Builders of conveyors, storage axes and packaging machines need a servo gear motor that slides onto a driven shaft and turns it in step with the rest of the line. The motor sits beside the shaft, because the shaft often runs on past the unit and carries a pulley there. Some machines hold the unit by its face, others by one bolt at a distance. It runs either way without end, starts and reverses often, and lies with its shafts level in halls of up to 40 °C, with no fan or water. The machines hold their own loads when power is off.

It is a premium product, at 300 a year. The maker is a small drive builder that winds its own motors. It has no gear grinder, and tooling must pay for itself at this volume.

| Item | Target or limit |
|---|---|
| Rated power | 6.69 kW at 3,000 rpm of the motor |
| Ratio | 5.813 |
| Output torque | 120 N m rated, 586 N m peak |
| Play at the output | 10 arcmin at most |
| Size | 470 along the shafts, 410 wide, 280 high (mm) |
| Mass | 65 kg at most |
| Free room round the driven shaft | 85 mm radius, from 25 mm past the unit's shaft end |
| Protection | IP56 |
| Existing controller | 400 V, 14 A rated, 87 A peak, set for 14 poles |
| Driven shaft | 40 h6, key 12 wide, entering from either end |
| Machine face | 110 mm centring bore, 10 deep; four M10 on 130 mm |
| Or torque bolt | M12, 226 mm from the shaft, square to it |
| Cable plugs | M40 power, M17 signal |

## Design

**What the torque asks of each shaft**

With 97% through the gears, 586 N m at the output needs 586 / (5.813 × 0.97) = 104 N m at the rotor. The rated 120 N m needs 21.3 N m, and 21.3 × 314 rad/s = 6.69 kW. Both act in either direction, so every shaft needs an axial stop both ways.

**Decisions**

1. **Two gear stages, to keep the driven shaft free.** An 85 mm free radius plus half of a 145 mm motor puts the axes at least 157.5 mm apart. One gear pair at that distance needs a wheel of 2 × 157.5 × 5.813 / 6.813 = 269 mm pitch diameter. With tips and two 8 mm walls that is 289 mm, over the 280 allowed. Two stages, 31:44 and 21:86, give 5.813 with a largest wheel of 182 mm. I set the axes 169 apart. The centre distances add up to 190.6, so the intermediate shaft drops 43 below the line between the other two. A straight row would put the motor 22 further out for no gain.

2. **The pinion sits in the rotor shaft.** A separate motor with a jaw coupling adds about 80 mm, and 422 + 80 breaks the 470 limit. The pinion's 20 mm shank is pressed in 0.04 tight and keyed. The pressure is 210,000 × 0.04 / 40 × (1 − (20/35)²) = 141 MPa, which holds 141 × π × 20 × 24 × 0.12 × 10 = 255 N m by friction alone, and 143 with the loosest pair, once the bore's H6 is put in the rotor shaft's tolerances. The rotor shaft's thinnest full ring is 5.5 mm, where the keyway's run-out groove lies under the circlip groove. Bending there is 227 N m / 3,886 mm³ = 58 MPa at peak. The 20 mm shank is weaker: 95 N m / 785 mm³ = 121 MPa at its sharp shoulder. Its fatigue strength there is to be worked out, and a radius added.

3. **Teeth that do without grinding.** All gears are 16MnCr5, module 2, hobbed and case-hardened. The output mesh carries 586 / 0.089 = 6.6 kN over 34 mm of face. That is 97 MPa on face times module, or about 290 MPa at the root with a form factor near 3. Load factors, reversing and flank pressure are still to be reckoned in. Each mesh has 0.12 mm of play, which adds up to 4.6 + 2.2 = 6.8 arcmin at the output. Both gears on the intermediate shaft are right-handed, so their thrusts of 1.76 and 1.15 kN oppose and leave 0.6 kN.

4. **Bearings.** Peak loads against usual static ratings:
   - Output, two 6011: under 8 kN with the torque bolt's pull, against 21.
   - Intermediate, two 6305: under 7 kN, against 11.6.
   - Rotor front, 6208: 4.8 kN, against 18. It locates the rotor both ways; the rear 6205 floats against a wave washer.

5. **A one-piece iron case.** A case split through the shafts would cut every bearing bore and put a long joint under oil. Instead the output wheel enters through an end opening 188 × 72, and the intermediate shaft enters through the motor side. An iron motor seat closes that side and carries a bearing. The torque lug is 29 thick. The bolt pulls 586 / 0.226 = 2.6 kN, which gives about 20 MPa even if the lug is taken as a plain cantilever.

6. **Coils wound before they meet the iron.** Fourteen poles go with twelve teeth, one coil each. One-piece laminations would have to be wound through narrow slot mouths. I split the stator into a star of teeth and a ring yoke, so that wound formers push on from outside. The price is a 0.4 mm iron bridge between neighbouring teeth at the bore, which leaks some flux. The bore is 80 and the stack 126 long, so 21.3 N m asks for 17 kPa of shear at the bore. Each phase has two paths in parallel, so the wire carries 7 A in 1.37 mm² of copper, or 5.1 A/mm².

7. **Smooth turning.** Twelve teeth and fourteen poles cog every 360 / 84 = 4.3°. Four rows of magnets, each 1° on from the last, spread that pull. A glass bandage holds the magnets and leaves 0.67 mm of air.

8. **Heat out, oil and water kept apart.** The stator is shrunk into an aluminium housing, which sheds heat to still air. The oil stands 43 above the motor's axis, so the input seal is always covered. It is fluoroelastomer, and the sealed front bearing is a second bar. Two lip seals run on the hollow shaft. O-rings, gaskets and copper rings close the other joints.

9. **Leads and sensing.** Three phase leads run from the M40 connector to a ring board over the coil ends. Three thermistors end in the same connector. An absolute encoder without a bearing sits on the rotor's end, and its lead goes to the M17 connector. The earth and encoder leads lie in loops, so the rear shield can be drawn off. There is no brake, since the machines hold their loads.

**Making**

- Case and motor seat: iron, sand-cast; shields: A356, sand-cast. Patterns suit 300 a year.
- Housing: 6063-T6 extrusion, sawn and bored, with a short groove milled for the stator's pin.
- Hollow and rotor shafts: C45, turned, seats ground.
- Laminations: stamped. 360 stars, 360 yokes and 252 rotor sheets per unit are to pay for the dies, which isn't costed yet.
- Coil formers: moulded, 3,600 a year.
- End cover, gaskets, bearing retainer: laser-cut, no dies.
- Bought: bearings, seals, circlips, shims, keys, magnets, encoder, connectors, plugs, breather, pins, warning sign, screws.

**Assembly and service**

1. Push the wound formers onto the star, slide on the yoke, add separators and board, solder and impregnate.
2. Heat the housing to 170 °C and drop in the stator, along a rod that stands in the pin's groove and keeps the yoke's notch in line with it. Once all is cold, draw the rod and glue in the pin.
3. Stand the rotor on a tube behind its core seat. Press on the front shield by the bearing's inner ring, then press in the pinion. No press force passes through balls.
4. Guide the rotor in with a fixture, wire the connectors, and close the rear.
5. Put the intermediate shaft into the case. Set the output wheel on its spacer and press the hollow shaft through it.
6. Bolt on the motor seat, gauge the float, pick shims, and fit the end cover.
7. Turn the motor's pinion into mesh. Drive its four M10 screws along the housing's notched corners.
8. Fill with 3 litres of oil to the level plug.

To take the motor off, drain the oil first and take out the outer earth screw, which lies in the path of one M10 screw's key.

**Check against the brief**

| Target | Verdict |
|---|---|
| Ratio 5.813, 14 poles | Met |
| 6.69 kW, 120 N m rated | To be tested; I estimate 21.4 N m at 14 A and a winding at 135 °C |
| 586 N m peak | Bearings carry it; gears and pinion shank not shown yet, nor the two wheels' press fits, whose seats and bores need tolerances; the loosest stator's grip when hot falls short by my sum below, so a pin holds the stator too; motor torque at 87 A and that grip to be tested |
| Play 10 arcmin | 6.8 from the teeth, up to 1.4 from 0.1 of end float; to be tested, as bearing clearance adds |
| Size | Met: 422 × 371 × 266 |
| Mass 65 kg | Estimated 55; to be weighed |
| Free room | Met: 96.5 radius, from 18.5 past the shaft end |
| IP56 | To be tested |
| 40 °C, no fan | Not shown; a heat balance is needed, with the input pinion churning wholly under oil |
| Shaft, face, torque bolt, plugs | Met in size, but the bore's H7 has yet to be put in the hollow shaft's tolerances: 40 bore, 12 keyway right through; 110 pilot, 7.5 of the 10 depth used, M10 on 130; 14 hole at 226; M40, M17 |
| Cost | Not costed |

**Weak spots, open unless I name a remedy**

- Unground flanks depend on how the gears grow in the quench. The first lot is measured over pins.
- At 125 °C the housing gives up 0.15 of the stator's shrink. The loosest pair starts at 0.155, so its hold on the stator when hot is to be tested. The 0.005 left presses with about 0.24 MPa and holds 0.24 × π × 132 × 126 × 0.12 × 0.066 = 99 N m, under the peak's 104, so a pin locks the yoke. It is 4 thick and 12 long and lies along the joint, half in a notch of the yoke and half in a groove of the housing's bore, so the wall has no hole to seal. The whole peak is 104 / 0.066 = 1,576 N there, and 1,576 / (2 × 12) = 66 MPa on the pin's flank, under the 160 or so at which 6063-T6 yields at 125 °C.
- A housing at 125 °C burns whoever touches it. It carries a hot-surface sign on top, and the manual has the machine's builder keep it out of reach, with free air round it. Whether builders can is still to be asked.
- The estimated motor voltage at 3,000 rpm is 396 V, which leaves the 400 V controller little in hand. The buyer must say what it still gives at low mains; fewer turns would cut the voltage but need more than 14 A.
- The power connector is rated at 70 A and carries the 87 A peak only briefly; its maker's limit for that and the length of the peak have yet to be asked, and its heating tested.
- From the two eye bolts on the motor alone, the unit would hang gearbox down and swing as it is lifted. A third is on top of the case, in a boss cast inside, as the wall is 9 mm and the thread 13. I estimate the centre of gravity at 141 behind the pad's face and 98 from the output axis toward the motor. That is between the three, about 18 inside the nearest line from bolt to bolt; the first lift is to confirm it. The third bolt makes the unit 266 high, within the 280.
- The blind holes of the two on the motor leave 1 mm of wall to the stator's seat. The shrink's stress there is to be worked out.

design.py (build123d, millimetres) builds the pieces and their assembly, and ends with product, the parts list, where each made piece names the folder of its shop programs. Its other words: bodies: what moves as one, the first standing still; joins: how the copies of a body hold; joints: a tree, each at 0 in the pose drawn; couples: gears, screws, belts and cables; cables: drawn only; order: each copy with the way it comes from, and how far; show: about six seconds of the product at work; stands: false if it is held, hung or bolted down; mounted: what a wall, door or bench holds; part_of: the larger machine; yearly: how many are made in a year; spec: the ratings, loads, sizes and flows of such a product; drives: what moves each axis; tolerances: datums, sizes and fits that matter, by piece. Part 1 of 3:

FILE: design.py
"""Offset helical servo gear motor: 6.69 kW, 14 poles, two stages, ratio 5.813, keyed hollow shaft."""
import math

from build123d import *


# Names that end in _X are stations along the shafts, from the face of the output pad.
# Each piece on a shaft is built about that shaft as its z axis, with x across the unit and y up.
UP = (Align.CENTER, Align.CENTER, Align.MIN)
DOWN = (Align.CENTER, Align.CENTER, Align.MAX)
THREADS = {3: (0.5, 2.5), 4: (0.7, 3.3), 5: (0.8, 4.2), 6: (1, 5), 8: (1.25, 6.8), 10: (1.5, 8.5), 16: (1.5, 14.5)}  # pitch, tap drill
CLEARANCE = {3: 3.4, 4: 4.5, 5: 5.5, 6: 6.6, 8: 9, 10: 11}
DRAFT = 1
LEAD_IN = 0.5
SEAT_OVER = 0.01  # bearing seats on shafts are k5; the outer rings slide in bores of H6
END_FLOAT = 0.08  # of both gear shafts; each shim is picked to give 0.05 to 0.1, gauged on the shaft
PILOT_PLAY = 0.04  # a keyed press seat begins with a length that slides, so that the key is in its keyway before the fit bites
SPIGOT_UNDER, REAR_UNDER, LID_UNDER = 0.04, 0.12, 0.16
GASKET_T = 0.5
CORD, CORD_GROOVE_W, CORD_GROOVE_DEPTH = 2, 2.65, 1.55  # O-rings

# Gearing
MODULE, PRESSURE_ANGLE, BACKLASH, TIP_EDGE = 2, 20, 0.06, 1
INPUT_TEETH, FIRST_TEETH, FIRST_HELIX = 31, 44, 20
PINION_TEETH, OUTPUT_TEETH, SECOND_HELIX = 21, 86, 15
OFFSET = 169


def pitch_d(teeth, helix):
    return MODULE * teeth / math.cos(math.radians(helix))


def tip_d(teeth, helix):
    return pitch_d(teeth, helix) + 2 * MODULE


def polar(radius, angle):
    return radius * math.cos(math.radians(angle)), radius * math.sin(math.radians(angle))


def corners(x, y):
    return [(x, y), (-x, y), (-x, -y), (x, -y)]


FIRST_CENTRES = (pitch_d(INPUT_TEETH, FIRST_HELIX) + pitch_d(FIRST_TEETH, FIRST_HELIX)) / 2
SECOND_CENTRES = (pitch_d(PINION_TEETH, SECOND_HELIX) + pitch_d(OUTPUT_TEETH, SECOND_HELIX)) / 2
DIP = math.degrees(math.acos((SECOND_CENTRES**2 + OFFSET**2 - FIRST_CENTRES**2) / (2 * SECOND_CENTRES * OFFSET)))
MOTOR_AXIS, MID_AXIS = (-OFFSET, 0), polar(SECOND_CENTRES, 180 + DIP)  # from the output axis
MID_IN_SEAT = (MID_AXIS[0] + OFFSET, MID_AXIS[1])
RATIO = FIRST_TEETH / INPUT_TEETH * OUTPUT_TEETH / PINION_TEETH

# Bearings and lip seals: bore, outside, width
OUTPUT_BEARING, MID_BEARING, FRONT_BEARING, REAR_BEARING = (55, 90, 18), (25, 62, 17), (40, 80, 18), (25, 52, 15)
MOTOR_GREASE = "polyurea grease to 180 C"  # the rotor's bearings are greased for life and run as hot as the housing
OUTPUT_SEAT_D, MID_SEAT_D = OUTPUT_BEARING[1], MID_BEARING[1]
OUTPUT_SEAL, SEAL_DIMPLE_R, SEAL_DIMPLES = (55, 90, 10), (33, 40), 12
INPUT_SEAL = (35, 62, 7)
# Circlips: thickness, groove diameter, groove width, lug, back, plier hole, gap
OUTPUT_CLIP, ROTOR_CLIP = (3, 93.5, 3.15, 8.6, 7.6, 3.5, 11), (1.75, 37.5, 1.85, 6, 4.4, 2.5, 5.6)

# Case
AXIS_Z = 115
CASE_FAR, CASE_NEAR, CASE_CORNER, CASE_EDGE = 107, -254, 9, 3.5
FACE_X, POCKET_X, PARTING_X, BACK_X = 17, 70, 76, 131
POCKET_TOP, POCKET_FOOT = -163, -177
LUG_T, LUG_CORNER, LUG_HOLE_D, LUG_HOLE = 29, 11, 14, (-226, 42)
PAD, PAD_CORNER, PAD_DRAFT = 156, 22, 2
PILOT_D, PILOT_X, PILOT_EDGE = 110, -3.5, 0.8  # output pilot 110 j6; the mill holds js7
PAD_HOLES, PAD_TAP = [polar(130 / 2, 90 * k) for k in range(4)], (10, 16)  # four M10 on 130
LAND_X = 133  # machined lands of the back
WALL, END_WALL, RIM, ROOM_HALF = 8, 11, 20, 106
MOUTH_X, MOUTH_HALF = (38, 110), 94  # the output wheel goes in here
FRONT_BOSS_D, FRONT_BOSS_X, MID_BOSS_D, REAR_BOSS_D, REAR_BOSS_X = 152, 33, 80, 110, 97
SEAT_WALL, SEAT_WALL_X = [(-260, 76), (-260, -120), (-22, -120), (-40, 30), (-100, 76)], 113
WINDOW_D, WINDOW_MOTOR_D = 102, 84  # the intermediate shaft and the input pinion go in here
PLUG_TAP, PLUG_X, PLUG_SPOT_D, PLUG_SPOT = 16, 90, 23, 2.5  # DIN 908 M16x1.5
OIL_LEVEL, PLUG_BOSS_D, PLUG_RING_T = 43, 28, 1.5  # the 3 litres of the rating plate stand so far above the output axis
BACK_PLUGS = [(70, OIL_LEVEL + THREADS[PLUG_TAP][1] / 2), (62, -95), (62, 84)]  # level, drain, and filler with the breather
PLATE_SIZE, PLATE_AT, PLATE_T, STUD_D, STUD_L, STUD_SPAN = (30, 72), (113, 64), 0.46, 2, 5, 66
CASE_EYE, CASE_EYE_TURN, EYE_SPOT_D, EYE_SPOT, EYE_BOSS_D, EYE_BOSS = -52, -36, 22, 0.5, 26, 21  # the third eye bolt, on the parting line, so that the core's box draws off its boss

# End cover
COVER_T = 7.94
COVER_SCREWS = [(x, v) for x in (28, 120) for v in (-104, -35, 35, 104)] + [(74, -104), (74, 104)]  # station, height
COVER_TAP = (6, 13.5)

# Motor seat, about the motor axis
MOTOR, FLANGE_X = 145, 156
SEAT_X = LAND_X + GASKET_T
SEAT_OUTLINE = [(-73, 60), (-73, -77), (-61, -89), (0, -104), (124, -104), (133, -95), (133, -75), (113, 26), (60, 73), (-60, 73)]
SEAT_SCREWS, SEAT_TAP, SEAT_SINK = [(-63, 40), (-63, -40), (10, -88), (118, -90), (103, 20), (40, 63)], (8, 13), (14, 9)
SEAT_DOWELS, DOWEL_D, DOWEL_L, DOWEL_HOLE, DOWEL_UNDER, DOWEL_PLAY = [(-40, 63), (122, -72)], 8, 20, 14, 0.02, 0.03
SEAT_BOSS_D, SEAT_BORE_D, SEAT_RECESS = 76, 78, 8.5
FLANGE_HOLES, FLANGE_TAP = [polar(165 / 2, 45 + 90 * k) for k in range(4)], (10, 18.5)  # motor flange: pilot 130, four M10 on 165

# Output shaft
SHAFT_X, SHAFT_L = -7.5, 145
BORE_D, BORE_KEYWAY, BORE_GROOVE = 40, (12, 3.3), (42.5, 1.85, 24)  # 40 H7, DIN 6885 keyway, groove for a DIN 472 ring
BORE_GROOVE_Z = (BORE_GROOVE[2], SHAFT_L - BORE_GROOVE[2] - BORE_GROOVE[1])  # the driven shaft may enter from either end
BORE_RELIEF = (40.6, 38, 86)  # diameter and stations: the shrunk wheel closes the bore by 0.04 here
OUTPUT_BEARING_X, OUTPUT_SHIM_T = (12, 99), 1
OUTPUT_SHIM_X = OUTPUT_BEARING_X[1] + OUTPUT_BEARING[2]
OUTPUT_CLIP_X = (OUTPUT_BEARING_X[0] - OUTPUT_CLIP[0], OUTPUT_SHIM_X + OUTPUT_SHIM_T + END_FLOAT)
OUTPUT_GROOVE_X = (OUTPUT_CLIP_X[0], OUTPUT_CLIP_X[1] + OUTPUT_CLIP[0] - OUTPUT_CLIP[2])  # each circlip bears on the outer wall of its groove
OUTPUT_WHEEL_X, OUTPUT_WHEEL_W, OUTPUT_WHEEL_BORE, OUTPUT_SHRINK = 45, 34, 60, 0.08
WHEEL_HUB_D, WHEEL_RIM_D, WHEEL_RECESS, WHEEL_RECESS_R = 90, 156, 10, 3.05
OUTPUT_KEY, FIRST_KEY, ROTOR_KEY = (12, 8, 28, 5, 3.3), (8, 7, 20, 4, 3.3), (6, 6, 25, 3.5, 2.8)  # width, height, length, depth in shaft, depth in hub
OUTPUT_KEY_X, OUTPUT_PILOT_X = 61, 55  # the middle of the key, and the end of the sliding length
COLLAR_D, OUTPUT_SPACER_D = 66, 66

# Intermediate shaft
MID_BEARING_X, MID_SHIM_T, MID_RELIEF = (24, 112), 0.5, (48, 1.5)
MID_END_X, MID_SEAT_DEPTH = MID_BEARING_X[1] + MID_BEARING[2], MID_BEARING[2] + END_FLOAT + MID_SHIM_T
PINION_X, PINION_W = 43, 38
FIRST_WHEEL_X, FIRST_WHEEL_W, FIRST_WHEEL_BORE, FIRST_SHRINK, MID_SPACER_D = 84, 24, 30, 0.04, 36
INPUT_X, INPUT_W, SHANK_D, SHANK_L, SHANK_SHRINK = 83, 26, 20, 36, 0.04  # in js5 the shank is s5, in a bore of H6
INPUT_KEY_X, SHANK_PILOT_L, CHIP_ROOM_D, CHIP_ROOM_W = 134.5, 11, 26.5, 4  # the rotor's blind keyway runs out in a groove

# Motor body
HOUSING_X, REAR_X, END_X = 177, 367, 386
NOTCH, TUBE_R, NOTCH_FILLET = 48.5, 72, 4.5
SIDE_RIB, SIDE_RECESS, SIDE_GROOVES, GROOVE_W, GROOVE_DEPTH = 3, 18, (28, 41), 7, 1
FLANGE_T, FLANGE_CORNER = 9, 10
MOTOR_PILOT_D, MOTOR_PILOT_X, NOSE_D, NOSE_X = 130, 148, 74, 140
SPIGOT_L, FRONT_SPIGOT_D, REAR_SPIGOT_D, EXTRUDED_BORE = 7, 137, 128, 127
TIE_SCREWS, TIE_TAP, TIE_SINK_D, TIE_GRIP = corners(63.5, 40), (6, 15), 11, 12
FRONT_BEARING_X, ROTOR_SHIM_T, FRONT_ROOM_D = 154, 0.5, 120
FRONT_POCKETS, FRONT_RIB, FRONT_POCKET_R, FRONT_POCKET_DEPTH = 6, 6, (46, 58), 7
RETAINER_D, RETAINER_BORE, RETAINER_T, RETAINER_NIP = 108, 71, 4.76, 0.25  # the bearing stands proud of its hub by the nip, so the retainer clamps it
RETAINER_SCREWS, RETAINER_TAP = [polar(46, 45 + 90 * k) for k in range(4)], (5, 12.5)
RETAINER_X, ROTOR_CLIP_X = FRONT_BEARING_X + FRONT_BEARING[2], FRONT_BEARING_X - ROTOR_SHIM_T - ROTOR_CLIP[0]
FRONT_HUB_X = RETAINER_X - RETAINER_NIP
REAR_BEARING_X, REAR_HUB_D, REAR_HUB_X, WAVE_H, WAVE_T, WAVE_PRESS, WAVE_SHIM_T = 342, 64, 340, 2.4, 0.8, 0.15, 0.5
WAVE_SHIM_X = REAR_BEARING_X + REAR_BEARING[2] + WAVE_H
ENCODER_X, ENCODER_FLOOR_X, ENCODER_ROOM_D, LID_D, LID_T, LID_SPIGOT_L, LID_HOLLOW_D = 366, 369, 100, 124, 4, 6, 92  # the encoder is centred by a recess in the floor
LID_SCREWS, LID_TAP = [polar(56, 45 + 90 * k) for k in range(4)], (4, 10)
PRY_NOTCHES, PRY_D, PRY_DEPTH = [(-63, 0), (63, 0)], 12, 7  # a screwdriver reaches under the rim of the cover here
ENCODER_D, ENCODER_H, ENCODER_SCREWS, ENCODER_TAP, STUB_D = 74, 14, [polar(32, 90 + 120 * k) for k in range(3)], (4, 9), 12.7
ENCODER_UNDER, SOCKET_R, SOCKET_ANGLE, SOCKET_Z, SOCKET_DEPTH, BOARD_PLUG = 0.03, 30, 150, 8, 3.5, (4.6, 11, 8.5)
EYES, EYE_TAP, EYE_TURNS = [(216, -41), (263, 41)], (8, 15), (-25, 10)  # the blind threads pass beside the stator's seat
POWER_AT, POWER_BASE, POWER_SPAN, POWER_HOLE_D, BASE_T = (345, -21), 40, 32, 26, 5
SIGNAL_AT, SIGNAL_BASE, SIGNAL_SPAN, SIGNAL_HOLE_D = (347, 21.5), 28, 22, 12
POWER_TAP, SIGNAL_TAP, LEAD_WAY = (4, 6.1), (3, 5.8), 20  # the threads are blind, since they lie outside the O-rings
POWER_D, POWER_Z, POWER_L, SIGNAL_D, SIGNAL_Z, SIGNAL_L = 39, 41, 66, 22, 30, 38
POWER_FOOT, POWER_NECK, POWER_CAP_L, SIGNAL_FOOT, SIGNAL_NECK, SIGNAL_CAP_L = 15.5, 31, 21, 12, 20, 12
EARTH_AT, EARTH_TAP, LOCK_WASHER_T, LUG_TONGUE_T = (308, 63.5), (5, 9.5), 0.5, 1.6
INNER_EARTH, INNER_EARTH_TAP = (-50, 25), (4, 9)
LEAD_R, LEAD_ANGLE, LEAD_HOLE_D = 44, 20, 11  # the encoder's plug passes this hole end on
LEAD_HOLE = polar(LEAD_R, LEAD_ANGLE)
MOTOR_PLATE_SIZE, MOTOR_PLATE_X, MOTOR_PLATE_T = (30, 52), 199, 0.3
SIGN_AT, SIGN_SIDE, SIGN_T = (276, -4), 50, 0.3

# Stator: a star of teeth takes the ready-wound formers from outside, and a ring yoke closes it. Radii and widths are taken along and across the middle of a tooth.
SLOTS, STATOR_D, STATOR_BORE = 12, 132, 80
STATOR_SHRINK = 0.25  # the aluminium housing gives up 0.15 of this at 125 C
STACK_X, STACK_L, LAMINATION_T = 199, 126, 0.35
LAMINATIONS, STACK_END_X = round(STACK_L / LAMINATION_T), STACK_X + STACK_L
TOOTH_W, TOOTH_R, YOKE_R, BRIDGE_T, BRIDGE_W = 10.4, 42, 58.5, 0.4, 2
DOVETAIL_NECK, DOVETAIL_HEAD, DOVETAIL_DEPTH, DOVETAIL_PLAY = 6, 7.5, 2, 0.02
FILM_T, FILM_GAP, LOOP_R, LOOP_AT, LOOP_CLOSE, SEPARATOR_LEG, SEPARATOR_L = 0.25, 0.02, 0.95, 45.6, 3.2, 12, 143
CROWN_W, CROWN_H, CROWN_R, CHEEK_R, FORMER_PLAY, STACK_PLAY, FORMER_DRAFT = 12.6, 2.2, 2, 4, 0.05, 0.2, 0.6
INNER_CHEEK, OUTER_CHEEK = (1.1, 21.8, 8.5), (1.25, 30.4, 12)  # thickness, width, height over the stack; the wire stays 3 or more from bare iron
COIL_R, COIL_BUILD = (TOOTH_R + FORMER_PLAY + INNER_CHEEK[0], YOKE_R - FORMER_PLAY - OUTER_CHEEK[0]), 6.3  # five layers
POST_R, POST_D, POST_H, PEG_D = 59.5, 3.6, 14, 2
TOOTH_ANGLES = [360 / SLOTS * (k + 0.5) for k in range(SLOTS)]
SLOT_ANGLES = [360 / SLOTS * k for k in range(SLOTS)]
STATOR_PIN_D, STATOR_PIN_L, STATOR_PIN_PLAY = 4, 12, 0.03
STATOR_PIN_AT = polar(STATOR_D / 2, TOOTH_ANGLES[9])  # half in the yoke, half in the housing; behind a tooth, where the notch costs the least flux
BOARD_D, BOARD_BORE, BOARD_T, BOARD_X = 125, 70, 1.6, STACK_END_X + POST_H
COIL_PADS, COIL_PAD_HOLE = [polar(56, a + side * 8.5) for a in TOOTH_ANGLES for side in (-1, 1)], 1.6
LINK_R = 48.5  # the twelve coils are wound alike; the link that reverses the second of each pair bends here, inside the pad that it passes
PHASE_PADS, PHASE_PAD_HOLE = [polar(43.5, a) for a in (101, 119, 137)], 2.4
SENSED_TEETH = (1, 3, 5)  # one coil of each phase

# Rotor
POLES, MAGNET_ROWS, MAGNET_T, MAGNET_L, MAGNET_ARC, STAGGER = 14, 4, 5, 31, 23, 1
CORE_D, CORE_SEAT_D, CORE_PLAY, CORE_SHEET_T, BOND, BANDAGE_T, RING_T, RING_SHRINK = 68, 45, 0.03, 0.5, 0.03, 0.3, 3, 0.08
RIB_W, RIB_H = 1.5, 0.8  # between the poles
ROW_L = STACK_L / MAGNET_ROWS
ROW_SHEETS, ROW_X = round(ROW_L / CORE_SHEET_T), [STACK_X + (row + 0.5) * ROW_L for row in range(MAGNET_ROWS)]
ROW_TURNS = [pole * 360 / POLES + row * STAGGER for row, pole in enumerate((0, 3, 7, 10))]  # each row's pack sits on another of its four keyways, which staggers it
ROTOR_X, ROTOR_END_X, STUB_TAP = INPUT_X + INPUT_W + 4, 372, (5, 11)


def contour(origin, runs, inside=False):
    """A turned outline as (radius, z) from runs of (diameter, station where it ends, chamfer of its free corners)."""
    points, start, way = [], 0, 1 if inside else -1
    for k, (d, end, edge) in enumerate(runs):
        end -= origin
        before, after = (min(edge, max(way * (runs[i][0] - d) / 2, 0)) if 0 <= i < len(runs) else edge for i in (k - 1, k + 1))
        for point in ((d / 2 + way * before, start), (d / 2, start + before), (d / 2, end - after), (d / 2 + way * after, end)):
            if not points or math.dist(point, points[-1]) > 1e-6:
                points.append(point)
        start = end
    return points


def sleeve(outside, bore, length, edge=LEAD_IN):
    return contour(0, [(outside, length, edge)]), contour(0, [(bore, length, edge)], True)


OUTPUT_WHEEL_END_X, FIRST_WHEEL_END_X = OUTPUT_WHEEL_X + OUTPUT_WHEEL_W, FIRST_WHEEL_X + FIRST_WHEEL_W
HOLLOW_SHAFT = (contour(SHAFT_X, [(OUTPUT_BEARING[0] + SEAT_OVER, OUTPUT_WHEEL_X + 0.5, 1.5), (OUTPUT_WHEEL_BORE + OUTPUT_SHRINK, OUTPUT_WHEEL_END_X, 1),
                                  (COLLAR_D, OUTPUT_BEARING_X[1], LEAD_IN), (OUTPUT_BEARING[0] + SEAT_OVER, SHAFT_X + SHAFT_L, 1.5)]),
                contour(0, [(BORE_D, SHAFT_L, 1.5)], True))
OUTPUT_WHEEL = (contour(0, [(tip_d(OUTPUT_TEETH, SECOND_HELIX), OUTPUT_WHEEL_W, TIP_EDGE)]), contour(0, [(OUTPUT_WHEEL_BORE, OUTPUT_WHEEL_W, 1)], True))
FIRST_WHEEL = (contour(0, [(tip_d(FIRST_TEETH, FIRST_HELIX), FIRST_WHEEL_W, TIP_EDGE)]), contour(0, [(FIRST_WHEEL_BORE, FIRST_WHEEL_W, 0.8)], True))
OUTPUT_SPACER = sleeve(OUTPUT_SPACER_D, OUTPUT_BEARING[0] + 0.1, OUTPUT_WHEEL_X - OUTPUT_BEARING_X[0] - OUTPUT_BEARING[2], 0.8)
MID_SPACER = sleeve(MID_SPACER_D, MID_BEARING[0] + 0.1, MID_BEARING_X[1] - FIRST_WHEEL_END_X)
PINION_SHAFT = contour(MID_BEARING_X[0], [(MID_BEARING[0] + SEAT_OVER, MID_BEARING_X[0] + MID_BEARING[2], 1), (34, PINION_X, LEAD_IN),
                                          (tip_d(PINION_TEETH, SECOND_HELIX), PINION_X + PINION_W, TIP_EDGE), (37, FIRST_WHEEL_X, LEAD_IN),
                                          (FIRST_WHEEL_BORE + FIRST_SHRINK, FIRST_WHEEL_END_X - 0.5, LEAD_IN), (MID_BEARING[0] + SEAT_OVER, MID_END_X, 1)])
INPUT_PINION = contour(INPUT_X, [(tip_d(INPUT_TEETH, FIRST_HELIX), INPUT_X + INPUT_W, TIP_EDGE), (34, ROTOR_X, LEAD_IN), (SHANK_D + SHANK_SHRINK, ROTOR_X + SHANK_L, 1)])
ROTOR_SHAFT = contour(ROTOR_X, [(INPUT_SEAL[0], MOTOR_PILOT_X, 1.5), (FRONT_BEARING[0] + SEAT_OVER, FRONT_BEARING_X + FRONT_BEARING[2], 1), (48, 190, LEAD_IN),
                                (54, STACK_X - RING_T, LEAD_IN), (CORE_SEAT_D, STACK_END_X + RING_T + 1, 1), (32, REAR_BEARING_X, LEAD_IN),
                                (REAR_BEARING[0] + SEAT_OVER, REAR_BEARING_X + REAR_BEARING[2], 1), (20, ENCODER_X - 3, LEAD_IN), (STUB_D - 0.02, ROTOR_END_X, LEAD_IN)])
SHANK_BORE = contour(0, [(SHANK_D, SHANK_L + CHIP_ROOM_W + 1, 1), (SHANK_D - 2, SHANK_L + CHIP_ROOM_W + 3, 0)], True)
BALANCE_RING = sleeve(CORE_D + 2 * MAGNET_T, CORE_SEAT_D - RING_SHRINK, RING_T)
HOUSING_BORE = contour(HOUSING_X, [(FRONT_SPIGOT_D, HOUSING_X + SPIGOT_L + 0.5, 1), (STATOR_D, STACK_END_X, 1), (EXTRUDED_BORE, REAR_X - SPIGOT_L - 1, 0), (REAR_SPIGOT_D, REAR_X, 1)], True)
FRONT_SHIELD = (contour(NOSE_X, [(NOSE_D, MOTOR_PILOT_X, 1), (MOTOR_PILOT_D - SPIGOT_UNDER, FLANGE_X + 2, 1), (FRONT_SPIGOT_D - SPIGOT_UNDER, HOUSING_X + SPIGOT_L, 1)]),
                contour(NOSE_X, [(INPUT_SEAL[1], NOSE_X + INPUT_SEAL[2], 1), (56, FRONT_BEARING_X - 3, 0), (71, FRONT_BEARING_X, 0), (FRONT_BEARING[1], FRONT_HUB_X, 1), (FRONT_ROOM_D, HOUSING_X + SPIGOT_L, LEAD_IN)], True))
REAR_SHIELD = (contour(REAR_HUB_X, [(REAR_HUB_D, REAR_HUB_X + 8, 1), (REAR_HUB_D + 8, REAR_X - SPIGOT_L, 1), (REAR_SPIGOT_D - REAR_UNDER, END_X, 1)]),
               contour(REAR_HUB_X, [(REAR_BEARING[1], WAVE_SHIM_X + WAVE_SHIM_T, 1), (42, ENCODER_X, 0), (ENCODER_D, ENCODER_FLOOR_X, LEAD_IN),
                                    (ENCODER_ROOM_D, END_X - LID_T, 1), (LID_D + 0.4, END_X, LEAD_IN)], True))
LID_X = END_X - LID_T - LID_SPIGOT_L
ENCODER_COVER = (contour(LID_X, [(ENCODER_ROOM_D - LID_UNDER, END_X - LID_T, LEAD_IN), (LID_D, END_X, LEAD_IN)]),
                 [(LID_HOLLOW_D / 2 + LEAD_IN, 0), (LID_HOLLOW_D / 2, LEAD_IN), (LID_HOLLOW_D / 2, LID_SPIGOT_L)])
# O-rings: the diameter that they seal, and the station of their middle
PILOT_RING, FRONT_RING, REAR_RING, LID_RING = (MOTOR_PILOT_D, FLANGE_X - 3.5), (FRONT_SPIGOT_D, HOUSING_X + 3), (REAR_SPIGOT_D, REAR_X - 3), (ENCODER_ROOM_D, LID_X + 3)


# ---- Features that many pieces share

def half_section(outside, inside=()):
    """The sketch that a turned piece is revolved from; where the inside ends short, the piece is solid."""
    closing = [(0, outside[-1][1]), (0, inside[-1][1] if inside else 0)] if not inside or inside[-1][1] < outside[-1][1] else []
    with BuildSketch(Plane.XZ) as section:
        with BuildLine():
            Polyline(*outside, *closing, *reversed(inside), close=True)
        make_face()
    return section.sketch


def drafted(outline, z, depth, angle=DRAFT):
    """An outline that rises from z, or hangs from it, and narrows on its way."""
    with BuildPart(mode=Mode.PRIVATE) as prism:
        extrude(outline, amount=abs(depth), dir=(0, 0, 1), taper=angle)
        if depth < 0:
            mirror(about=Plane.XY, mode=Mode.REPLACE)
    return prism.part.translate((0, 0, z))


def facing_up(z):
    return Plane.XY.offset(z)


def facing_down(z):
    return Plane((0, 0, z), x_dir=(1, 0, 0), z_dir=(0, 0, -1))


def on_face(face, points):
    """Places square to a face, at the points (x, y) of the piece."""
    return [Plane((x, y, face.origin.Z), z_dir=face.z_dir) for x, y in points]


def drilled(places, d, depth, edge=0):
    with Locations(*places):
        Cylinder(d / 2, depth, align=DOWN, mode=Mode.SUBTRACT)
        if edge:
            Cone(d / 2, d / 2 + edge, edge, align=DOWN, mode=Mode.SUBTRACT)


def drill_depth(size, depth):
    return depth + 1.6 * THREADS[size][0]


def tapped(places, size, depth):
    drilled(places, THREADS[size][1], drill_depth(size, depth))
    drilled(places, size, depth)


def groove(small, large, z, width):
    revolve(half_section([(large / 2, z), (large / 2, z + width)], [(small / 2, z), (small / 2, z + width)]), Axis.Z, mode=Mode.SUBTRACT)


def cord_groove(ring, origin):
    d, station = ring
    groove(d - 2 * CORD_GROOVE_DEPTH, d + 1, station - origin - CORD_GROOVE_W / 2, CORD_GROOVE_W)


def shaft_keyseat(key, d, z):
    """A closed keyseat on the piece's -x side."""
    with BuildSketch(Plane((key[3] - d / 2, 0, z), x_dir=(0, 0, 1), z_dir=(-1, 0, 0))) as seat:
        SlotOverall(key[2], key[0])
    extrude(seat.sketch, amount=key[3] + 1, mode=Mode.SUBTRACT)


def pilot(d, z, length):
    """The sliding length of a press seat."""
    groove(d - PILOT_PLAY, d + 1, z, length)


def hub_keyway(width, reach, length):
    """A keyway through a bore, on the piece's +x side."""
    Box(reach, width, length, align=(Align.MIN, Align.CENTER, Align.MIN), mode=Mode.SUBTRACT)


def helical_teeth(teeth, helix, z, width):
    """An involute gear, right-handed for a positive helix, with a tooth on +x at half its width."""
    pitch = pitch_d(teeth, helix) / 2
    pressure = math.atan(math.tan(math.radians(PRESSURE_ANGLE)) / math.cos(math.radians(helix)))
    base, root, tip = pitch * math.cos(pressure), pitch - 1.25 * MODULE, pitch + MODULE
    twist = math.degrees(width * math.tan(math.radians(helix)) / pitch)

    def half_tooth(r):
        rolled = math.acos(min(base / r, 1))
        return math.degrees(math.pi / (2 * teeth) - BACKLASH / (2 * pitch) + math.tan(pressure) - pressure - math.tan(rolled) + rolled)

    radii = [root + (tip - root) * k / 6 for k in range(7)]
    rising = [(*polar(r, -half_tooth(r)), z) for r in radii]
    falling = [(x, -y, z) for x, y, _ in reversed(rising)]
    tooth = [Edge.make_spline(rising), Edge.make_line(rising[-1], falling[0]), Edge.make_spline(falling),
             Edge.make_line(falling[-1], (*polar(root, 360 / teeth - half_tooth(root)), z))]
    section = Face(Wire([edge.rotate(Axis.Z, 360 * k / teeth - twist / 2) for k in range(teeth) for edge in tooth]))
    with BuildPart(mode=Mode.PRIVATE) as gear:
        add(Solid.extrude_linear_with_rotation(section, (0, 0, z), (0, 0, width), twist))
        ends = [(r, w + z) for r, w in contour(0, [(2 * tip + 2, width, TIP_EDGE + 1)])]
        revolve(half_section(ends), Axis.Z, mode=Mode.INTERSECT)
    return gear.part


# ---- Gearbox

def seat_outline(centre=(0, 0)):
    with BuildSketch() as outline:
        with Locations(centre):
            Polygon(*SEAT_OUTLINE, align=None)
        fillet(outline.vertices(), 4)
    return outline.sketch


def window(shrink=0):
    with BuildSketch() as opening:
        with Locations(MID_AXIS):
            Circle(WINDOW_D / 2 - shrink)
        with Locations(MOTOR_AXIS):
            Circle(WINDOW_MOTOR_D / 2 - shrink)
    return opening.sketch


def in_case(points):
    return [(x - OFFSET, y) for x, y in points]


def end_face(x, v=0):
    """The place on the drafted lug end of the case at a station and a height."""
    lean = math.radians(DRAFT)
    return Plane((CASE_NEAR + (x - PARTING_X) * math.tan(lean), v, x), x_dir=(0, 1, 0), z_dir=(-math.cos(lean), 0, math.sin(lean)))


def case_outside(stock=0):
    """The case as the sand shapes it, parted just behind the pockets, with stock on the faces that are machined."""
    far, lean = CASE_FAR + 20, math.radians(DRAFT)
    with BuildPart() as case:
        with BuildSketch(mode=Mode.PRIVATE) as plan:
            Polygon((far, -AXIS_Z), (far, AXIS_Z), (CASE_NEAR, AXIS_Z), (CASE_NEAR, -AXIS_Z), align=None)
            chamfer(plan.vertices().group_by(Axis.X)[0], CASE_CORNER)
            fillet([v for v in plan.vertices() if v.X < 0], CASE_EDGE + 2)
        add([drafted(plan.sketch, PARTING_X, x - PARTING_X) for x in (FACE_X, BACK_X)])
        for side in (-1, 1):
            with BuildSketch(Plane((0, side * LUG_T / 2, POCKET_X), x_dir=(side, 0, 0), z_dir=(0, side * math.cos(lean), -math.sin(lean)))):
                wall = [(POCKET_FOOT, 0), (2 * POCKET_TOP - POCKET_FOOT, 2 * (POCKET_X - FACE_X)), (CASE_NEAR - 5, 2 * (POCKET_X - FACE_X)), (CASE_NEAR - 5, 0)]
                Polygon(*[(side * x, y) for x, y in wall], align=None)
            extrude(amount=AXIS_Z, dir=(0, side, 0), mode=Mode.SUBTRACT)
        chamfer(case.edges().group_by(Axis.Z)[0].sort_by(Axis.X)[0], LUG_CORNER)
        fillet([e for e in case.edges() if e.center().X < far - 5 and (e.bounding_box().max.Z < POCKET_X + 0.01 or e.center().Z > BACK_X - 0.01
                or e.center().Z < POCKET_X and abs(e.center().Y) < LUG_T)], CASE_EDGE)
        with BuildSketch(mode=Mode.PRIVATE) as pad:
            Rectangle(PAD, PAD)
            chamfer(pad.vertices(), PAD_CORNER)
            fillet(pad.vertices(), 2)
        add(drafted(pad.sketch, FACE_X, -FACE_X - stock, PAD_DRAFT))
        fillet([e for e in case.edges().filter_by_position(Axis.Z, FACE_X - 0.01, FACE_X + 0.01) if max(abs(e.center().X), abs(e.center().Y)) < PAD / 2 + 1], 3)
        with BuildSketch(facing_up(BACK_X)):
            add(seat_outline(MOTOR_AXIS))
            Circle(REAR_BOSS_D / 2)
            with Locations(*BACK_PLUGS):
                Circle(PLUG_BOSS_D / 2)
        extrude(amount=LAND_X + stock - BACK_X, taper=PAD_DRAFT)
        split(bisect_by=Plane.YZ.offset(CASE_FAR + stock), keep=Keep.BOTTOM)
    return case.part


def case_room(reach=1):
    """The oil room and its mouth, as the core shapes them"""
    front, back, rim, near = FACE_X + WALL, BACK_X - WALL, CASE_FAR - RIM, CASE_NEAR + END_WALL
    with BuildPart() as room:
        with BuildSketch(Plane.XZ):
            Polygon((rim, front), (rim, back), (near, back), (near, POCKET_X + WALL), (POCKET_FOOT + WALL - 2, POCKET_X + WALL), (POCKET_TOP + WALL - 2, front), align=None)
        extrude(amount=ROOM_HALF, both=True)
        with BuildSketch(facing_up(SEAT_WALL_X)):
            Polygon(*SEAT_WALL, align=None)
        extrude(amount=RIM, mode=Mode.SUBTRACT)
        with Locations((0, 0, REAR_BOSS_X)):
            Cone(REAR_BOSS_D / 2, REAR_BOSS_D / 2 + 1, BACK_X - REAR_BOSS_X, align=UP, mode=Mode.SUBTRACT)
        with Locations((0, 0, FACE_X)):
            Cone(FRONT_BOSS_D / 2 + 1, FRONT_BOSS_D / 2, FRONT_BOSS_X - FACE_X, align=UP, mode=Mode.SUBTRACT)
        with Locations((*MID_AXIS, FACE_X)):
            Cone(MID_BOSS_D / 2 + 1, MID_BOSS_D / 2, MID_BEARING_X[0] + MID_BEARING[2] - FACE_X, align=UP, mode=Mode.SUBTRACT)
        with Locations(Plane((CASE_EYE, AXIS_Z, PARTING_X), z_dir=(0, 1, 0))):
            Cylinder(EYE_BOSS_D / 2, EYE_BOSS, align=DOWN, mode=Mode.SUBTRACT)
        fillet(room.edges(), 3)
        with BuildSketch(Plane.YZ.offset(rim)):
            with Locations((0, sum(MOUTH_X) / 2)):
                RectangleRounded(2 * MOUTH_HALF, MOUTH_X[1] - MOUTH_X[0], 10)
        extrude(amount=RIM + reach)
    return room.part


def make_case():
    with BuildPart() as case:
        add(case_outside())
        add(case_room(), mode=Mode.SUBTRACT)
        Cylinder(PILOT_D / 2, -PILOT_X, align=DOWN)
        chamfer(case.edges().group_by(Axis.Z)[0], PILOT_EDGE)
        drilled([facing_down(PILOT_X)], OUTPUT_SEAT_D, FRONT_BOSS_X - PILOT_X + 1, 1)
        drilled([facing_up(LAND_X)], OUTPUT_SEAT_D, LAND_X - REAR_BOSS_X + 1, 1)
        for z in OUTPUT_GROOVE_X:
            groove(OUTPUT_BEARING[1] - 1, OUTPUT_CLIP[1], z, OUTPUT_CLIP[2])
        with BuildSketch(facing_up(LAND_X)):
            add(window())
        extrude(amount=SEAT_WALL_X - LAND_X - 1, mode=Mode.SUBTRACT)
        boss = on_face(facing_up(MID_BEARING_X[0] + MID_BEARING[2]), [MID_AXIS])
        drilled(boss, MID_SEAT_D, MID_BEARING[2], 1)
        drilled(boss, MID_RELIEF[0], MID_BEARING[2] + MID_RELIEF[1])
        tapped(on_face(facing_down(0), PAD_HOLES), *PAD_TAP)
        tapped(on_face(facing_up(LAND_X), in_case(SEAT_SCREWS)), *SEAT_TAP)
        drilled(on_face(facing_up(LAND_X), in_case(SEAT_DOWELS)), DOWEL_D - DOWEL_UNDER, DOWEL_HOLE)
        drilled(on_face(facing_up(LAND_X), BACK_PLUGS), PLUG_TAP, LAND_X - BACK_X + WALL + 1)
        tapped([Plane((CASE_FAR, v, x), z_dir=(1, 0, 0)) for x, v in COVER_SCREWS], *COVER_TAP)
        plug = [Plane((CASE_NEAR, 0, PLUG_X), z_dir=(-1, 0, 0))]
        drilled(plug, PLUG_SPOT_D, PLUG_SPOT)
        drilled(plug, PLUG_TAP, END_WALL + 1)
        eye = Plane((CASE_EYE, AXIS_Z, PARTING_X), z_dir=(0, 1, 0))
        drilled([eye.offset(1)], EYE_SPOT_D, EYE_SPOT + 1)
        tapped([eye], *EYE_TAP)
        drilled([end_face(PLATE_AT[0], PLATE_AT[1] + side * STUD_SPAN / 2) for side in (-1, 1)], STUD_D, STUD_L + 1)
        drilled([Plane((LUG_HOLE[0], LUG_T, LUG_HOLE[1]), z_dir=(0, 1, 0))], LUG_HOLE_D, 2 * LUG_T)
    return case.part


def cover_outline():
    """Flush with the end of the case; x is the station, y the height."""
    with BuildSketch() as outline:
        with Locations(((FACE_X + BACK_X) / 2, 0)):
            RectangleRounded(BACK_X - FACE_X, 2 * AXIS_Z - 2, 5)
        with Locations(*COVER_SCREWS):
            Circle(CLEARANCE[COVER_TAP[0]] / 2, mode=Mode.SUBTRACT)
    return outline.sketch


def countersunk(places, size):
    """Seats for ISO 10642 heads."""
    with Locations(*places):
        Cone(size / 2, 1.12 * size, 0.62 * size, align=DOWN, mode=Mode.SUBTRACT)


def make_end_cover():
    with BuildPart() as cover:
        extrude(cover_outline(), amount=COVER_T)
        countersunk(on_face(facing_up(COVER_T), COVER_SCREWS), COVER_TAP[0])
    return cover.part


def make_cover_gasket():
    with BuildPart() as gasket:
        with BuildSketch():
            add(cover_outline())
            with Locations((sum(MOUTH_X) / 2, 0)):
                RectangleRounded(MOUTH_X[1] - MOUTH_X[0], 2 * MOUTH_HALF, 10, mode=Mode.SUBTRACT)
        extrude(amount=GASKET_T)
    return gasket.part


def make_seat_gasket():
    with BuildPart() as gasket:
        with BuildSketch():
            add(seat_outline())
            with Locations((OFFSET, 0)):
                add(window(), mode=Mode.SUBTRACT)
            with Locations(*SEAT_SCREWS, *SEAT_DOWELS):
                Circle(CLEARANCE[SEAT_TAP[0]] / 2, mode=Mode.SUBTRACT)
        extrude(amount=GASKET_T)
    return gasket.part


def seat_outside(stock=0):
    """The motor seat as cast, parted at its face on the case."""
    with BuildPart() as seat:
        with BuildSketch():
            add(seat_outline())
        extrude(amount=FLANGE_X - SEAT_X + stock, taper=DRAFT)
        if stock:
            add(drafted(seat_outline(), 0, -stock))
        with Locations(MID_IN_SEAT):
            Cylinder(SEAT_BOSS_D / 2, SEAT_X - MID_BEARING_X[1], align=DOWN)
    return seat.part


def make_motor_seat():
    thick, boss = FLANGE_X - SEAT_X, SEAT_X - MID_BEARING_X[1]
    with BuildPart() as seat:
        add(seat_outside())
        drilled([facing_up(thick)], MOTOR_PILOT_D, SEAT_RECESS, 1)
        drilled([facing_up(thick)], SEAT_BORE_D, thick)
        drilled(on_face(facing_down(-boss), [MID_IN_SEAT]), MID_SEAT_D, MID_SEAT_DEPTH, 1)
        drilled(on_face(facing_up(thick), FLANGE_HOLES[:3]), THREADS[FLANGE_TAP[0]][1], thick)
        tapped(on_face(facing_up(thick), FLANGE_HOLES), *FLANGE_TAP)
        drilled(on_face(facing_up(thick), SEAT_SCREWS), CLEARANCE[SEAT_TAP[0]], thick)
        drilled(on_face(facing_up(thick), SEAT_SCREWS), *SEAT_SINK)
        drilled(on_face(facing_down(0), SEAT_DOWELS), DOWEL_D + DOWEL_PLAY, DOWEL_HOLE)
    return seat.part


def make_hollow_shaft():
    with BuildPart() as shaft:
        revolve(half_section(*HOLLOW_SHAFT), Axis.Z)
        pilot(OUTPUT_WHEEL_BORE, OUTPUT_WHEEL_X - SHAFT_X, OUTPUT_PILOT_X - OUTPUT_WHEEL_X)
        for z in BORE_GROOVE_Z:
            groove(BORE_D - 1, BORE_GROOVE[0], z, BORE_GROOVE[1])
        groove(BORE_D - 1, BORE_RELIEF[0], BORE_RELIEF[1] - SHAFT_X, BORE_RELIEF[2] - BORE_RELIEF[1])
        hub_keyway(BORE_KEYWAY[0], BORE_D / 2 + BORE_KEYWAY[1], SHAFT_L)
        shaft_keyseat(OUTPUT_KEY, OUTPUT_WHEEL_BORE, OUTPUT_KEY_X - SHAFT_X)
    return shaft.part


def make_output_wheel():
    with BuildPart() as wheel:
        add(helical_teeth(OUTPUT_TEETH, -SECOND_HELIX, 0, OUTPUT_WHEEL_W))
        revolve(half_section(OUTPUT_WHEEL[1]), Axis.Z, mode=Mode.SUBTRACT)
        with BuildSketch(Plane.XZ):
            with Locations(*[((WHEEL_HUB_D + WHEEL_RIM_D) / 4, z) for z in (0, OUTPUT_WHEEL_W)]):
                RectangleRounded((WHEEL_RIM_D - WHEEL_HUB_D) / 2, 2 * WHEEL_RECESS, WHEEL_RECESS_R)
        revolve(axis=Axis.Z, mode=Mode.SUBTRACT)
        hub_keyway(OUTPUT_KEY[0], OUTPUT_WHEEL_BORE / 2 + OUTPUT_KEY[4], OUTPUT_WHEEL_W)
    return wheel.part


def make_first_wheel():
    with BuildPart() as wheel:
        add(helical_teeth(FIRST_TEETH, FIRST_HELIX, 0, FIRST_WHEEL_W))
        revolve(half_section(FIRST_WHEEL[1]), Axis.Z, mode=Mode.SUBTRACT)
        hub_keyway(FIRST_KEY[0], FIRST_WHEEL_BORE / 2 + FIRST_KEY[4], FIRST_WHEEL_W)
    return wheel.part


def cut_teeth(teeth, helix, z, width):
    """Turns the largest collar of a shaft into a gear."""
    with Locations((0, 0, z)):
        Cylinder(tip_d(teeth, helix) / 2 + 1, width, align=UP, mode=Mode.SUBTRACT)
    add(helical_teeth(teeth, helix, z, width))


def make_pinion_shaft():
    with BuildPart() as shaft:
        revolve(half_section(PINION_SHAFT), Axis.Z)
        cut_teeth(PINION_TEETH, SECOND_HELIX, PINION_X - MID_BEARING_X[0], PINION_W)
        shaft_keyseat(FIRST_KEY, FIRST_WHEEL_BORE, FIRST_WHEEL_X + FIRST_WHEEL_W / 2 - MID_BEARING_X[0])
    return shaft.part


def make_input_pinion():
    with BuildPart() as pinion:
        revolve(half_section(INPUT_PINION), Axis.Z)
        cut_teeth(INPUT_TEETH, -FIRST_HELIX, 0, INPUT_W)
        pilot(SHANK_D, ROTOR_X + SHANK_L - SHANK_PILOT_L - INPUT_X, SHANK_PILOT_L)
        shaft_keyseat(ROTOR_KEY, SHANK_D, INPUT_KEY_X - INPUT_X)
    return pinion.part


def make_output_spacer():
    with BuildPart() as spacer:
        revolve(half_section(*OUTPUT_SPACER), Axis.Z)
    return spacer.part


def make_intermediate_spacer():
    with BuildPart() as spacer:
        revolve(half_section(*MID_SPACER), Axis.Z)
    return spacer.part


def make_gearbox_rating_plate():
    with BuildPart() as plate:
        with BuildSketch():
            RectangleRounded(PLATE_SIZE[1], PLATE_SIZE[0], 2)
            with GridLocations(STUD_SPAN, 0, 2, 1):
                Circle(STUD_D / 2 + 0.2, mode=Mode.SUBTRACT)
        extrude(amount=PLATE_T)
    return plate.part


# ---- Motor

def motor_outline():
    """The square with its four corners notched down to the stator tube."""
    with BuildSketch() as outline:
        Rectangle(MOTOR, 2 * NOTCH)
        Rectangle(2 * NOTCH, MOTOR)
        Circle(TUBE_R)
        fillet([v for v in outline.vertices() if math.hypot(v.X, v.Y) < TUBE_R + 0.01], NOTCH_FILLET)
        fillet([v for v in outline.vertices() if max(abs(v.X), abs(v.Y)) > MOTOR / 2 - 0.01], 0.8)
    return outline.sketch


def housing_section():
    with BuildSketch() as recesses:
        with Locations(*corners(MOTOR / 2, (SIDE_RIB + SIDE_RECESS) / 2)):
            Rectangle(20, SIDE_RECESS - SIDE_RIB)
        Circle(TUBE_R - 0.2, mode=Mode.SUBTRACT)
        with Locations(*[at for v in SIDE_GROOVES for at in corners(MOTOR / 2, v)]):
            Rectangle(2 * GROOVE_DEPTH, GROOVE_W)
    with BuildSketch() as section:
        add(motor_outline())
        add(recesses.sketch, mode=Mode.SUBTRACT)
    return section.sketch


def on_top(points):
    """Places on the top of the motor housing, at (station, across)."""
    return [Plane((u, MOTOR / 2, x - HOUSING_X), z_dir=(0, 1, 0)) for x, u in points]


def base_screws(at, span):
    return [(at[0] + x, at[1] + u) for x, u in corners(span / 2, span / 2)]


POWER_SCREWS, SIGNAL_SCREWS = base_screws(POWER_AT, POWER_SPAN), base_screws(SIGNAL_AT, SIGNAL_SPAN)


def make_motor_housing():
    length = REAR_X - HOUSING_X
    with BuildPart() as housing:
        extrude(housing_section(), amount=length)
        revolve(half_section(HOUSING_BORE), Axis.Z, mode=Mode.SUBTRACT)
        tapped(on_face(facing_down(0), TIE_SCREWS) + on_face(facing_up(length), TIE_SCREWS), *TIE_TAP)
        drilled(on_face(facing_down(0), [STATOR_PIN_AT]), STATOR_PIN_D + STATOR_PIN_PLAY, STACK_X - HOUSING_X + STATOR_PIN_L)
        tapped(on_top(EYES), *EYE_TAP)
        drilled(on_top([POWER_AT]), POWER_HOLE_D, LEAD_WAY)
        drilled(on_top([SIGNAL_AT]), SIGNAL_HOLE_D, LEAD_WAY)
        tapped(on_top(POWER_SCREWS), *POWER_TAP)
        tapped(on_top(SIGNAL_SCREWS), *SIGNAL_TAP)
        tapped([Plane((-NOTCH, EARTH_AT[1], EARTH_AT[0] - HOUSING_X), z_dir=(-1, 0, 0))], *EARTH_TAP)
    return housing.part


def flange_outline():
    with BuildSketch() as outline:
        Rectangle(MOTOR, MOTOR)
        chamfer(outline.vertices(), FLANGE_CORNER)
    return outline.sketch


def front_shield_pockets():
    """The cast pockets between the ribs of the face"""
    with BuildPart() as pockets:
        with BuildSketch(facing_up(MOTOR_PILOT_X - NOSE_X - 3)) as sectors:
            Circle(FRONT_POCKET_R[1])
            Circle(FRONT_POCKET_R[0], mode=Mode.SUBTRACT)
            with PolarLocations(FRONT_POCKET_R[0], FRONT_POCKETS):
                Rectangle(30, FRONT_RIB, mode=Mode.SUBTRACT)
            fillet(sectors.vertices(), 4)
        extrude(amount=FRONT_POCKET_DEPTH + 3, taper=2)
        fillet(pockets.edges().group_by(Axis.Z)[-1], 2.5)
    return pockets.part


def make_front_shield():
    flange, joint = FLANGE_X - NOSE_X, HOUSING_X - NOSE_X
    with BuildPart() as shield:
        extrude(facing_up(flange) * flange_outline(), amount=FLANGE_T)
        extrude(facing_up(flange + FLANGE_T) * motor_outline(), amount=joint - flange - FLANGE_T)
        revolve(half_section(FRONT_SHIELD[0]), Axis.Z)
        revolve(half_section(FRONT_SHIELD[1]), Axis.Z, mode=Mode.SUBTRACT)
        add(front_shield_pockets(), mode=Mode.SUBTRACT)
        tapped(on_face(facing_up(FRONT_HUB_X - NOSE_X), RETAINER_SCREWS), *RETAINER_TAP)
        cord_groove(PILOT_RING, NOSE_X)
        cord_groove(FRONT_RING, NOSE_X)
        drilled(on_face(facing_down(flange), FLANGE_HOLES), CLEARANCE[FLANGE_TAP[0]], FLANGE_T)
        drilled(on_face(facing_down(flange), TIE_SCREWS), CLEARANCE[TIE_TAP[0]], joint - flange)
        drilled(on_face(facing_down(flange), TIE_SCREWS), TIE_SINK_D, joint - flange - TIE_GRIP)
    return shield.part


def make_bearing_retainer():
    with BuildPart() as retainer:
        with BuildSketch():
            Circle(RETAINER_D / 2)
            Circle(RETAINER_BORE / 2, mode=Mode.SUBTRACT)
            with Locations(*RETAINER_SCREWS):
                Circle(CLEARANCE[RETAINER_TAP[0]] / 2, mode=Mode.SUBTRACT)
        extrude(amount=RETAINER_T)
    return retainer.part

def make_rear_shield():
    inner, joint, seat, floor, end = (x - REAR_HUB_X for x in (REAR_X - SPIGOT_L, REAR_X, ENCODER_X, ENCODER_FLOOR_X, END_X))
    with BuildPart() as shield:
        extrude(facing_up(joint) * motor_outline(), amount=end - joint)
        revolve(half_section(REAR_SHIELD[0]), Axis.Z)
        revolve(half_section(REAR_SHIELD[1]), Axis.Z, mode=Mode.SUBTRACT)
        cord_groove(REAR_RING, REAR_HUB_X)
        drilled(on_face(facing_up(end), TIE_SCREWS), CLEARANCE[TIE_TAP[0]], end - joint)
        drilled(on_face(facing_up(end), TIE_SCREWS), TIE_SINK_D, end - joint - TIE_GRIP)
        tapped(on_face(facing_up(end - LID_T), LID_SCREWS), *LID_TAP)
        drilled(on_face(facing_up(end), PRY_NOTCHES), PRY_D, PRY_DEPTH)
        tapped(on_face(facing_up(seat), ENCODER_SCREWS), *ENCODER_TAP)
        drilled(on_face(facing_up(floor), [LEAD_HOLE]), LEAD_HOLE_D, floor - inner)
        tapped(on_face(facing_down(inner), [INNER_EARTH]), *INNER_EARTH_TAP)
    return shield.part


def make_encoder_cover():
    with BuildPart() as cover:
        revolve(half_section(*ENCODER_COVER), Axis.Z)
        cord_groove(LID_RING, LID_X)
        drilled(on_face(facing_up(END_X - LID_X), LID_SCREWS), CLEARANCE[LID_TAP[0]], LID_T)
        countersunk(on_face(facing_up(END_X - LID_X), LID_SCREWS), LID_TAP[0])
    return cover.part


def all_teeth(half):
    """An outline round the stator from the points (along, across) on one side of a tooth, which run from the slot to the tooth's middle."""
    tooth = [(along, -across) for along, across in half] + half[::-1]
    return [polar(math.hypot(*point), angle + math.degrees(math.atan2(point[1], point[0]))) for angle in TOOTH_ANGLES for point in tooth]


def star_outline():
    bridge = Vector(STATOR_BORE / 2 + BRIDGE_T, -BRIDGE_W / 2).rotate(Axis.Z, 180 / SLOTS)
    end = YOKE_R - DOVETAIL_PLAY
    return all_teeth([(bridge.X, bridge.Y), (TOOTH_R, TOOTH_W / 2), (end, TOOTH_W / 2), (end, DOVETAIL_NECK / 2), (end + DOVETAIL_DEPTH, DOVETAIL_HEAD / 2)])


def yoke_outline():
    """The yoke's inner edge: a flat with a dovetail slot for each tooth."""
    corner = (YOKE_R, YOKE_R * math.tan(math.pi / SLOTS))
    points = all_teeth([corner, (YOKE_R, DOVETAIL_NECK / 2 + DOVETAIL_PLAY), (YOKE_R + DOVETAIL_DEPTH, DOVETAIL_HEAD / 2 + DOVETAIL_PLAY)])
    return [point for point, before in zip(points, points[-1:] + points) if math.dist(point, before) > 1e-6]


def make_star_lamination():
    """Twelve teeth, which thin bridges between their shoes hold together."""
    with BuildPart() as lamination:
        with BuildSketch():
            Polygon(*star_outline(), align=None)
            Circle(STATOR_BORE / 2, mode=Mode.SUBTRACT)
        extrude(amount=LAMINATION_T)
    return lamination.part


def make_yoke_lamination():
    with BuildPart() as lamination:
        with BuildSketch():
            Circle((STATOR_D + STATOR_SHRINK) / 2)
            Polygon(*yoke_outline(), align=None, mode=Mode.SUBTRACT)
            with Locations(STATOR_PIN_AT):
                Circle((STATOR_PIN_D + STATOR_PIN_PLAY) / 2, mode=Mode.SUBTRACT)
        extrude(amount=LAMINATION_T)
    return lamination.part


def make_phase_separator():
    """A strip folded to a narrow loop, whose legs close toward the yoke."""
    with BuildPart() as separator:
        with BuildSketch():
            with BuildLine():
                start = Vector(polar(LOOP_R, 90 - LOOP_CLOSE))
                end = start + Vector(polar(SEPARATOR_LEG, -LOOP_CLOSE))
                Line(end, start)
                ThreePointArc(start, (-LOOP_R, 0), (start.X, -start.Y))
                Line((start.X, -start.Y), (end.X, -end.Y))
                offset(amount=FILM_T, side=Side.LEFT)
            make_face()
        extrude(amount=SEPARATOR_L)
    return separator.part


def former_hole(past=0):
    """The room for the tooth; it widens toward the bore, where the tooth enters."""
    with BuildPart(mode=Mode.PRIVATE) as hole:
        with BuildSketch(Plane.YZ.offset(YOKE_R)):
            Rectangle(TOOTH_W + 2 * FORMER_PLAY, STACK_L + 2 * STACK_PLAY)
        extrude(amount=YOKE_R - TOOTH_R + past, dir=(-1, 0, 0), taper=-FORMER_DRAFT)
    return hole.part


def former_outside():
    """The tube, two cheeks and a post for the board, drafted both ways from the middle of the tooth."""
    inner, outer = COIL_R
    tube = (outer - inner + 1, CROWN_W, CROWN_H)
    with BuildPart(mode=Mode.PRIVATE) as former:
        for middle, (along, across, height), corner in (((inner + outer) / 2, tube, CROWN_R), (inner - INNER_CHEEK[0] / 2, INNER_CHEEK, CHEEK_R), (outer + OUTER_CHEEK[0] / 2, OUTER_CHEEK, CHEEK_R)):
            with BuildPart() as plate:
                with BuildSketch(Plane.XZ):
                    with Locations((middle, 0)):
                        Rectangle(along, STACK_L + 2 * height)
                extrude(amount=across / 2, both=True, taper=FORMER_DRAFT)
                fillet([e for e in plate.edges().filter_by(Axis.X) if abs(e.center().Y) > 1], corner)
        with Locations((POST_R, 0, STACK_L / 2 + 2 * STACK_PLAY)):
            Cylinder(POST_D / 2, POST_H - 2 * STACK_PLAY, align=UP)
            Cylinder(PEG_D / 2, POST_H + BOARD_T, align=UP)
    return former.part


def make_coil_former():
    """A one-piece bobbin, so that no joint lies between the wire and the iron."""
    with BuildPart() as former:
        add(former_outside())
        add(former_hole(), mode=Mode.SUBTRACT)
    return former.part


def coil_build(along):
    """How thick the winding can be at that radius, up to the separator."""
    slot, close = math.pi / SLOTS, math.radians(LOOP_CLOSE)
    across = along * math.sin(slot) - LOOP_R / math.cos(close) - FILM_GAP + (along * math.cos(slot) - LOOP_AT) * math.tan(close)
    return across / (math.cos(slot) - math.tan(close) * math.sin(slot)) - CROWN_W / 2


def make_coil():
    """42 turns of 1.32 enamelled wire in ordered layers of 10, 9, 10, 8 and 5, drawn as their envelope"""
    length, (inner, outer) = STACK_L + 2 * CROWN_H, COIL_R
    full = inner + (outer - inner) * (COIL_BUILD - coil_build(inner)) / (coil_build(outer) - coil_build(inner))
    with BuildPart() as coil:
        for along, build in ((inner, coil_build(inner)), (full, COIL_BUILD), (outer, COIL_BUILD)):
            with BuildSketch(Plane.YZ.offset(along)):
                RectangleRounded(CROWN_W + 2 * build, length + 2 * build, CROWN_R + build)
        loft(ruled=True)
        with BuildSketch(Plane.YZ):
            RectangleRounded(CROWN_W, length, CROWN_R)
        extrude(amount=POST_R, mode=Mode.SUBTRACT)
    return coil.part


def make_connection_board():
    with BuildPart() as board:
        with BuildSketch():
            Circle(BOARD_D / 2)
            Circle(BOARD_BORE / 2, mode=Mode.SUBTRACT)
            with PolarLocations(POST_R, SLOTS, TOOTH_ANGLES[0]):
                Circle(PEG_D / 2 + 0.1, mode=Mode.SUBTRACT)
            with Locations(*COIL_PADS):
                Circle(COIL_PAD_HOLE / 2, mode=Mode.SUBTRACT)
            with Locations(*PHASE_PADS):
                Circle(PHASE_PAD_HOLE / 2, mode=Mode.SUBTRACT)
        extrude(amount=BOARD_T)
    return board.part


def make_rotor_shaft():
    with BuildPart() as shaft:
        revolve(half_section(ROTOR_SHAFT, SHANK_BORE), Axis.Z)
        groove(ROTOR_CLIP[1], FRONT_BEARING[0] + 1, ROTOR_CLIP_X - ROTOR_X, ROTOR_CLIP[2])
        tapped([facing_up(ROTOR_END_X - ROTOR_X)], *STUB_TAP)
        groove(SHANK_D - 1, CHIP_ROOM_D, SHANK_L, CHIP_ROOM_W)
        hub_keyway(ROTOR_KEY[0], SHANK_D / 2 + ROTOR_KEY[4], SHANK_L)
        for x in ROW_X:
            shaft_keyseat(ROTOR_KEY, CORE_SEAT_D, x - ROTOR_X)
    return shaft.part


def make_rotor_lamination():
    """The magnets lie between its ribs; a pole's middle is on +x."""
    with BuildPart() as lamination:
        with BuildSketch():
            Circle(CORE_D / 2)
            with PolarLocations(CORE_D / 2, POLES, 180 / POLES):
                Rectangle(2 * RIB_H, RIB_W)
            Circle((CORE_SEAT_D + CORE_PLAY) / 2, mode=Mode.SUBTRACT)
            with Locations(*[Rot(0, 0, -turn) for turn in ROW_TURNS]):
                Rectangle(CORE_SEAT_D / 2 + ROTOR_KEY[4], ROTOR_KEY[0] + CORE_PLAY, align=(Align.MIN, Align.CENTER), mode=Mode.SUBTRACT)
        extrude(amount=CORE_SHEET_T)
    return lamination.part


def make_balance_ring():
    with BuildPart() as ring:
        revolve(half_section(*BALANCE_RING), Axis.Z)
    return ring.part


def make_motor_rating_plate():
    with BuildPart() as plate:
        with BuildSketch():
            RectangleRounded(*MOTOR_PLATE_SIZE, 2)
        extrude(amount=MOTOR_PLATE_T)
    return plate.part


# ---- Bought parts

def plain_ring(bore, outside, width):
    with BuildPart() as ring:
        Cylinder(outside / 2, width, align=UP)
        Cylinder(bore / 2, width, align=UP, mode=Mode.SUBTRACT)
    return ring.part


def ball_track(size):
    """The radius that the balls run on, and their own."""
    return (size[0] + size[1]) / 4, 0.14 * (size[1] - size[0])


def make_bearing_inner(size):
    """The inner ring; the balls and their cage, which run round with it, are drawn as part of it"""
    (bore, _, width), (track, ball) = size, ball_track(size)
    with BuildPart() as ring:
        revolve(half_section(*sleeve(2 * track - 1.2 * ball, bore, width, 0.8)), Axis.Z)
        with Locations((0, 0, width / 2)):
            with PolarLocations(track, int(2 * track / ball)):
                Sphere(ball)
        add(plain_ring(2 * track - 0.7 * ball, 2 * track + 0.7 * ball, 1.6).translate((0, 0, width / 2 - 0.8)))
    return ring.part
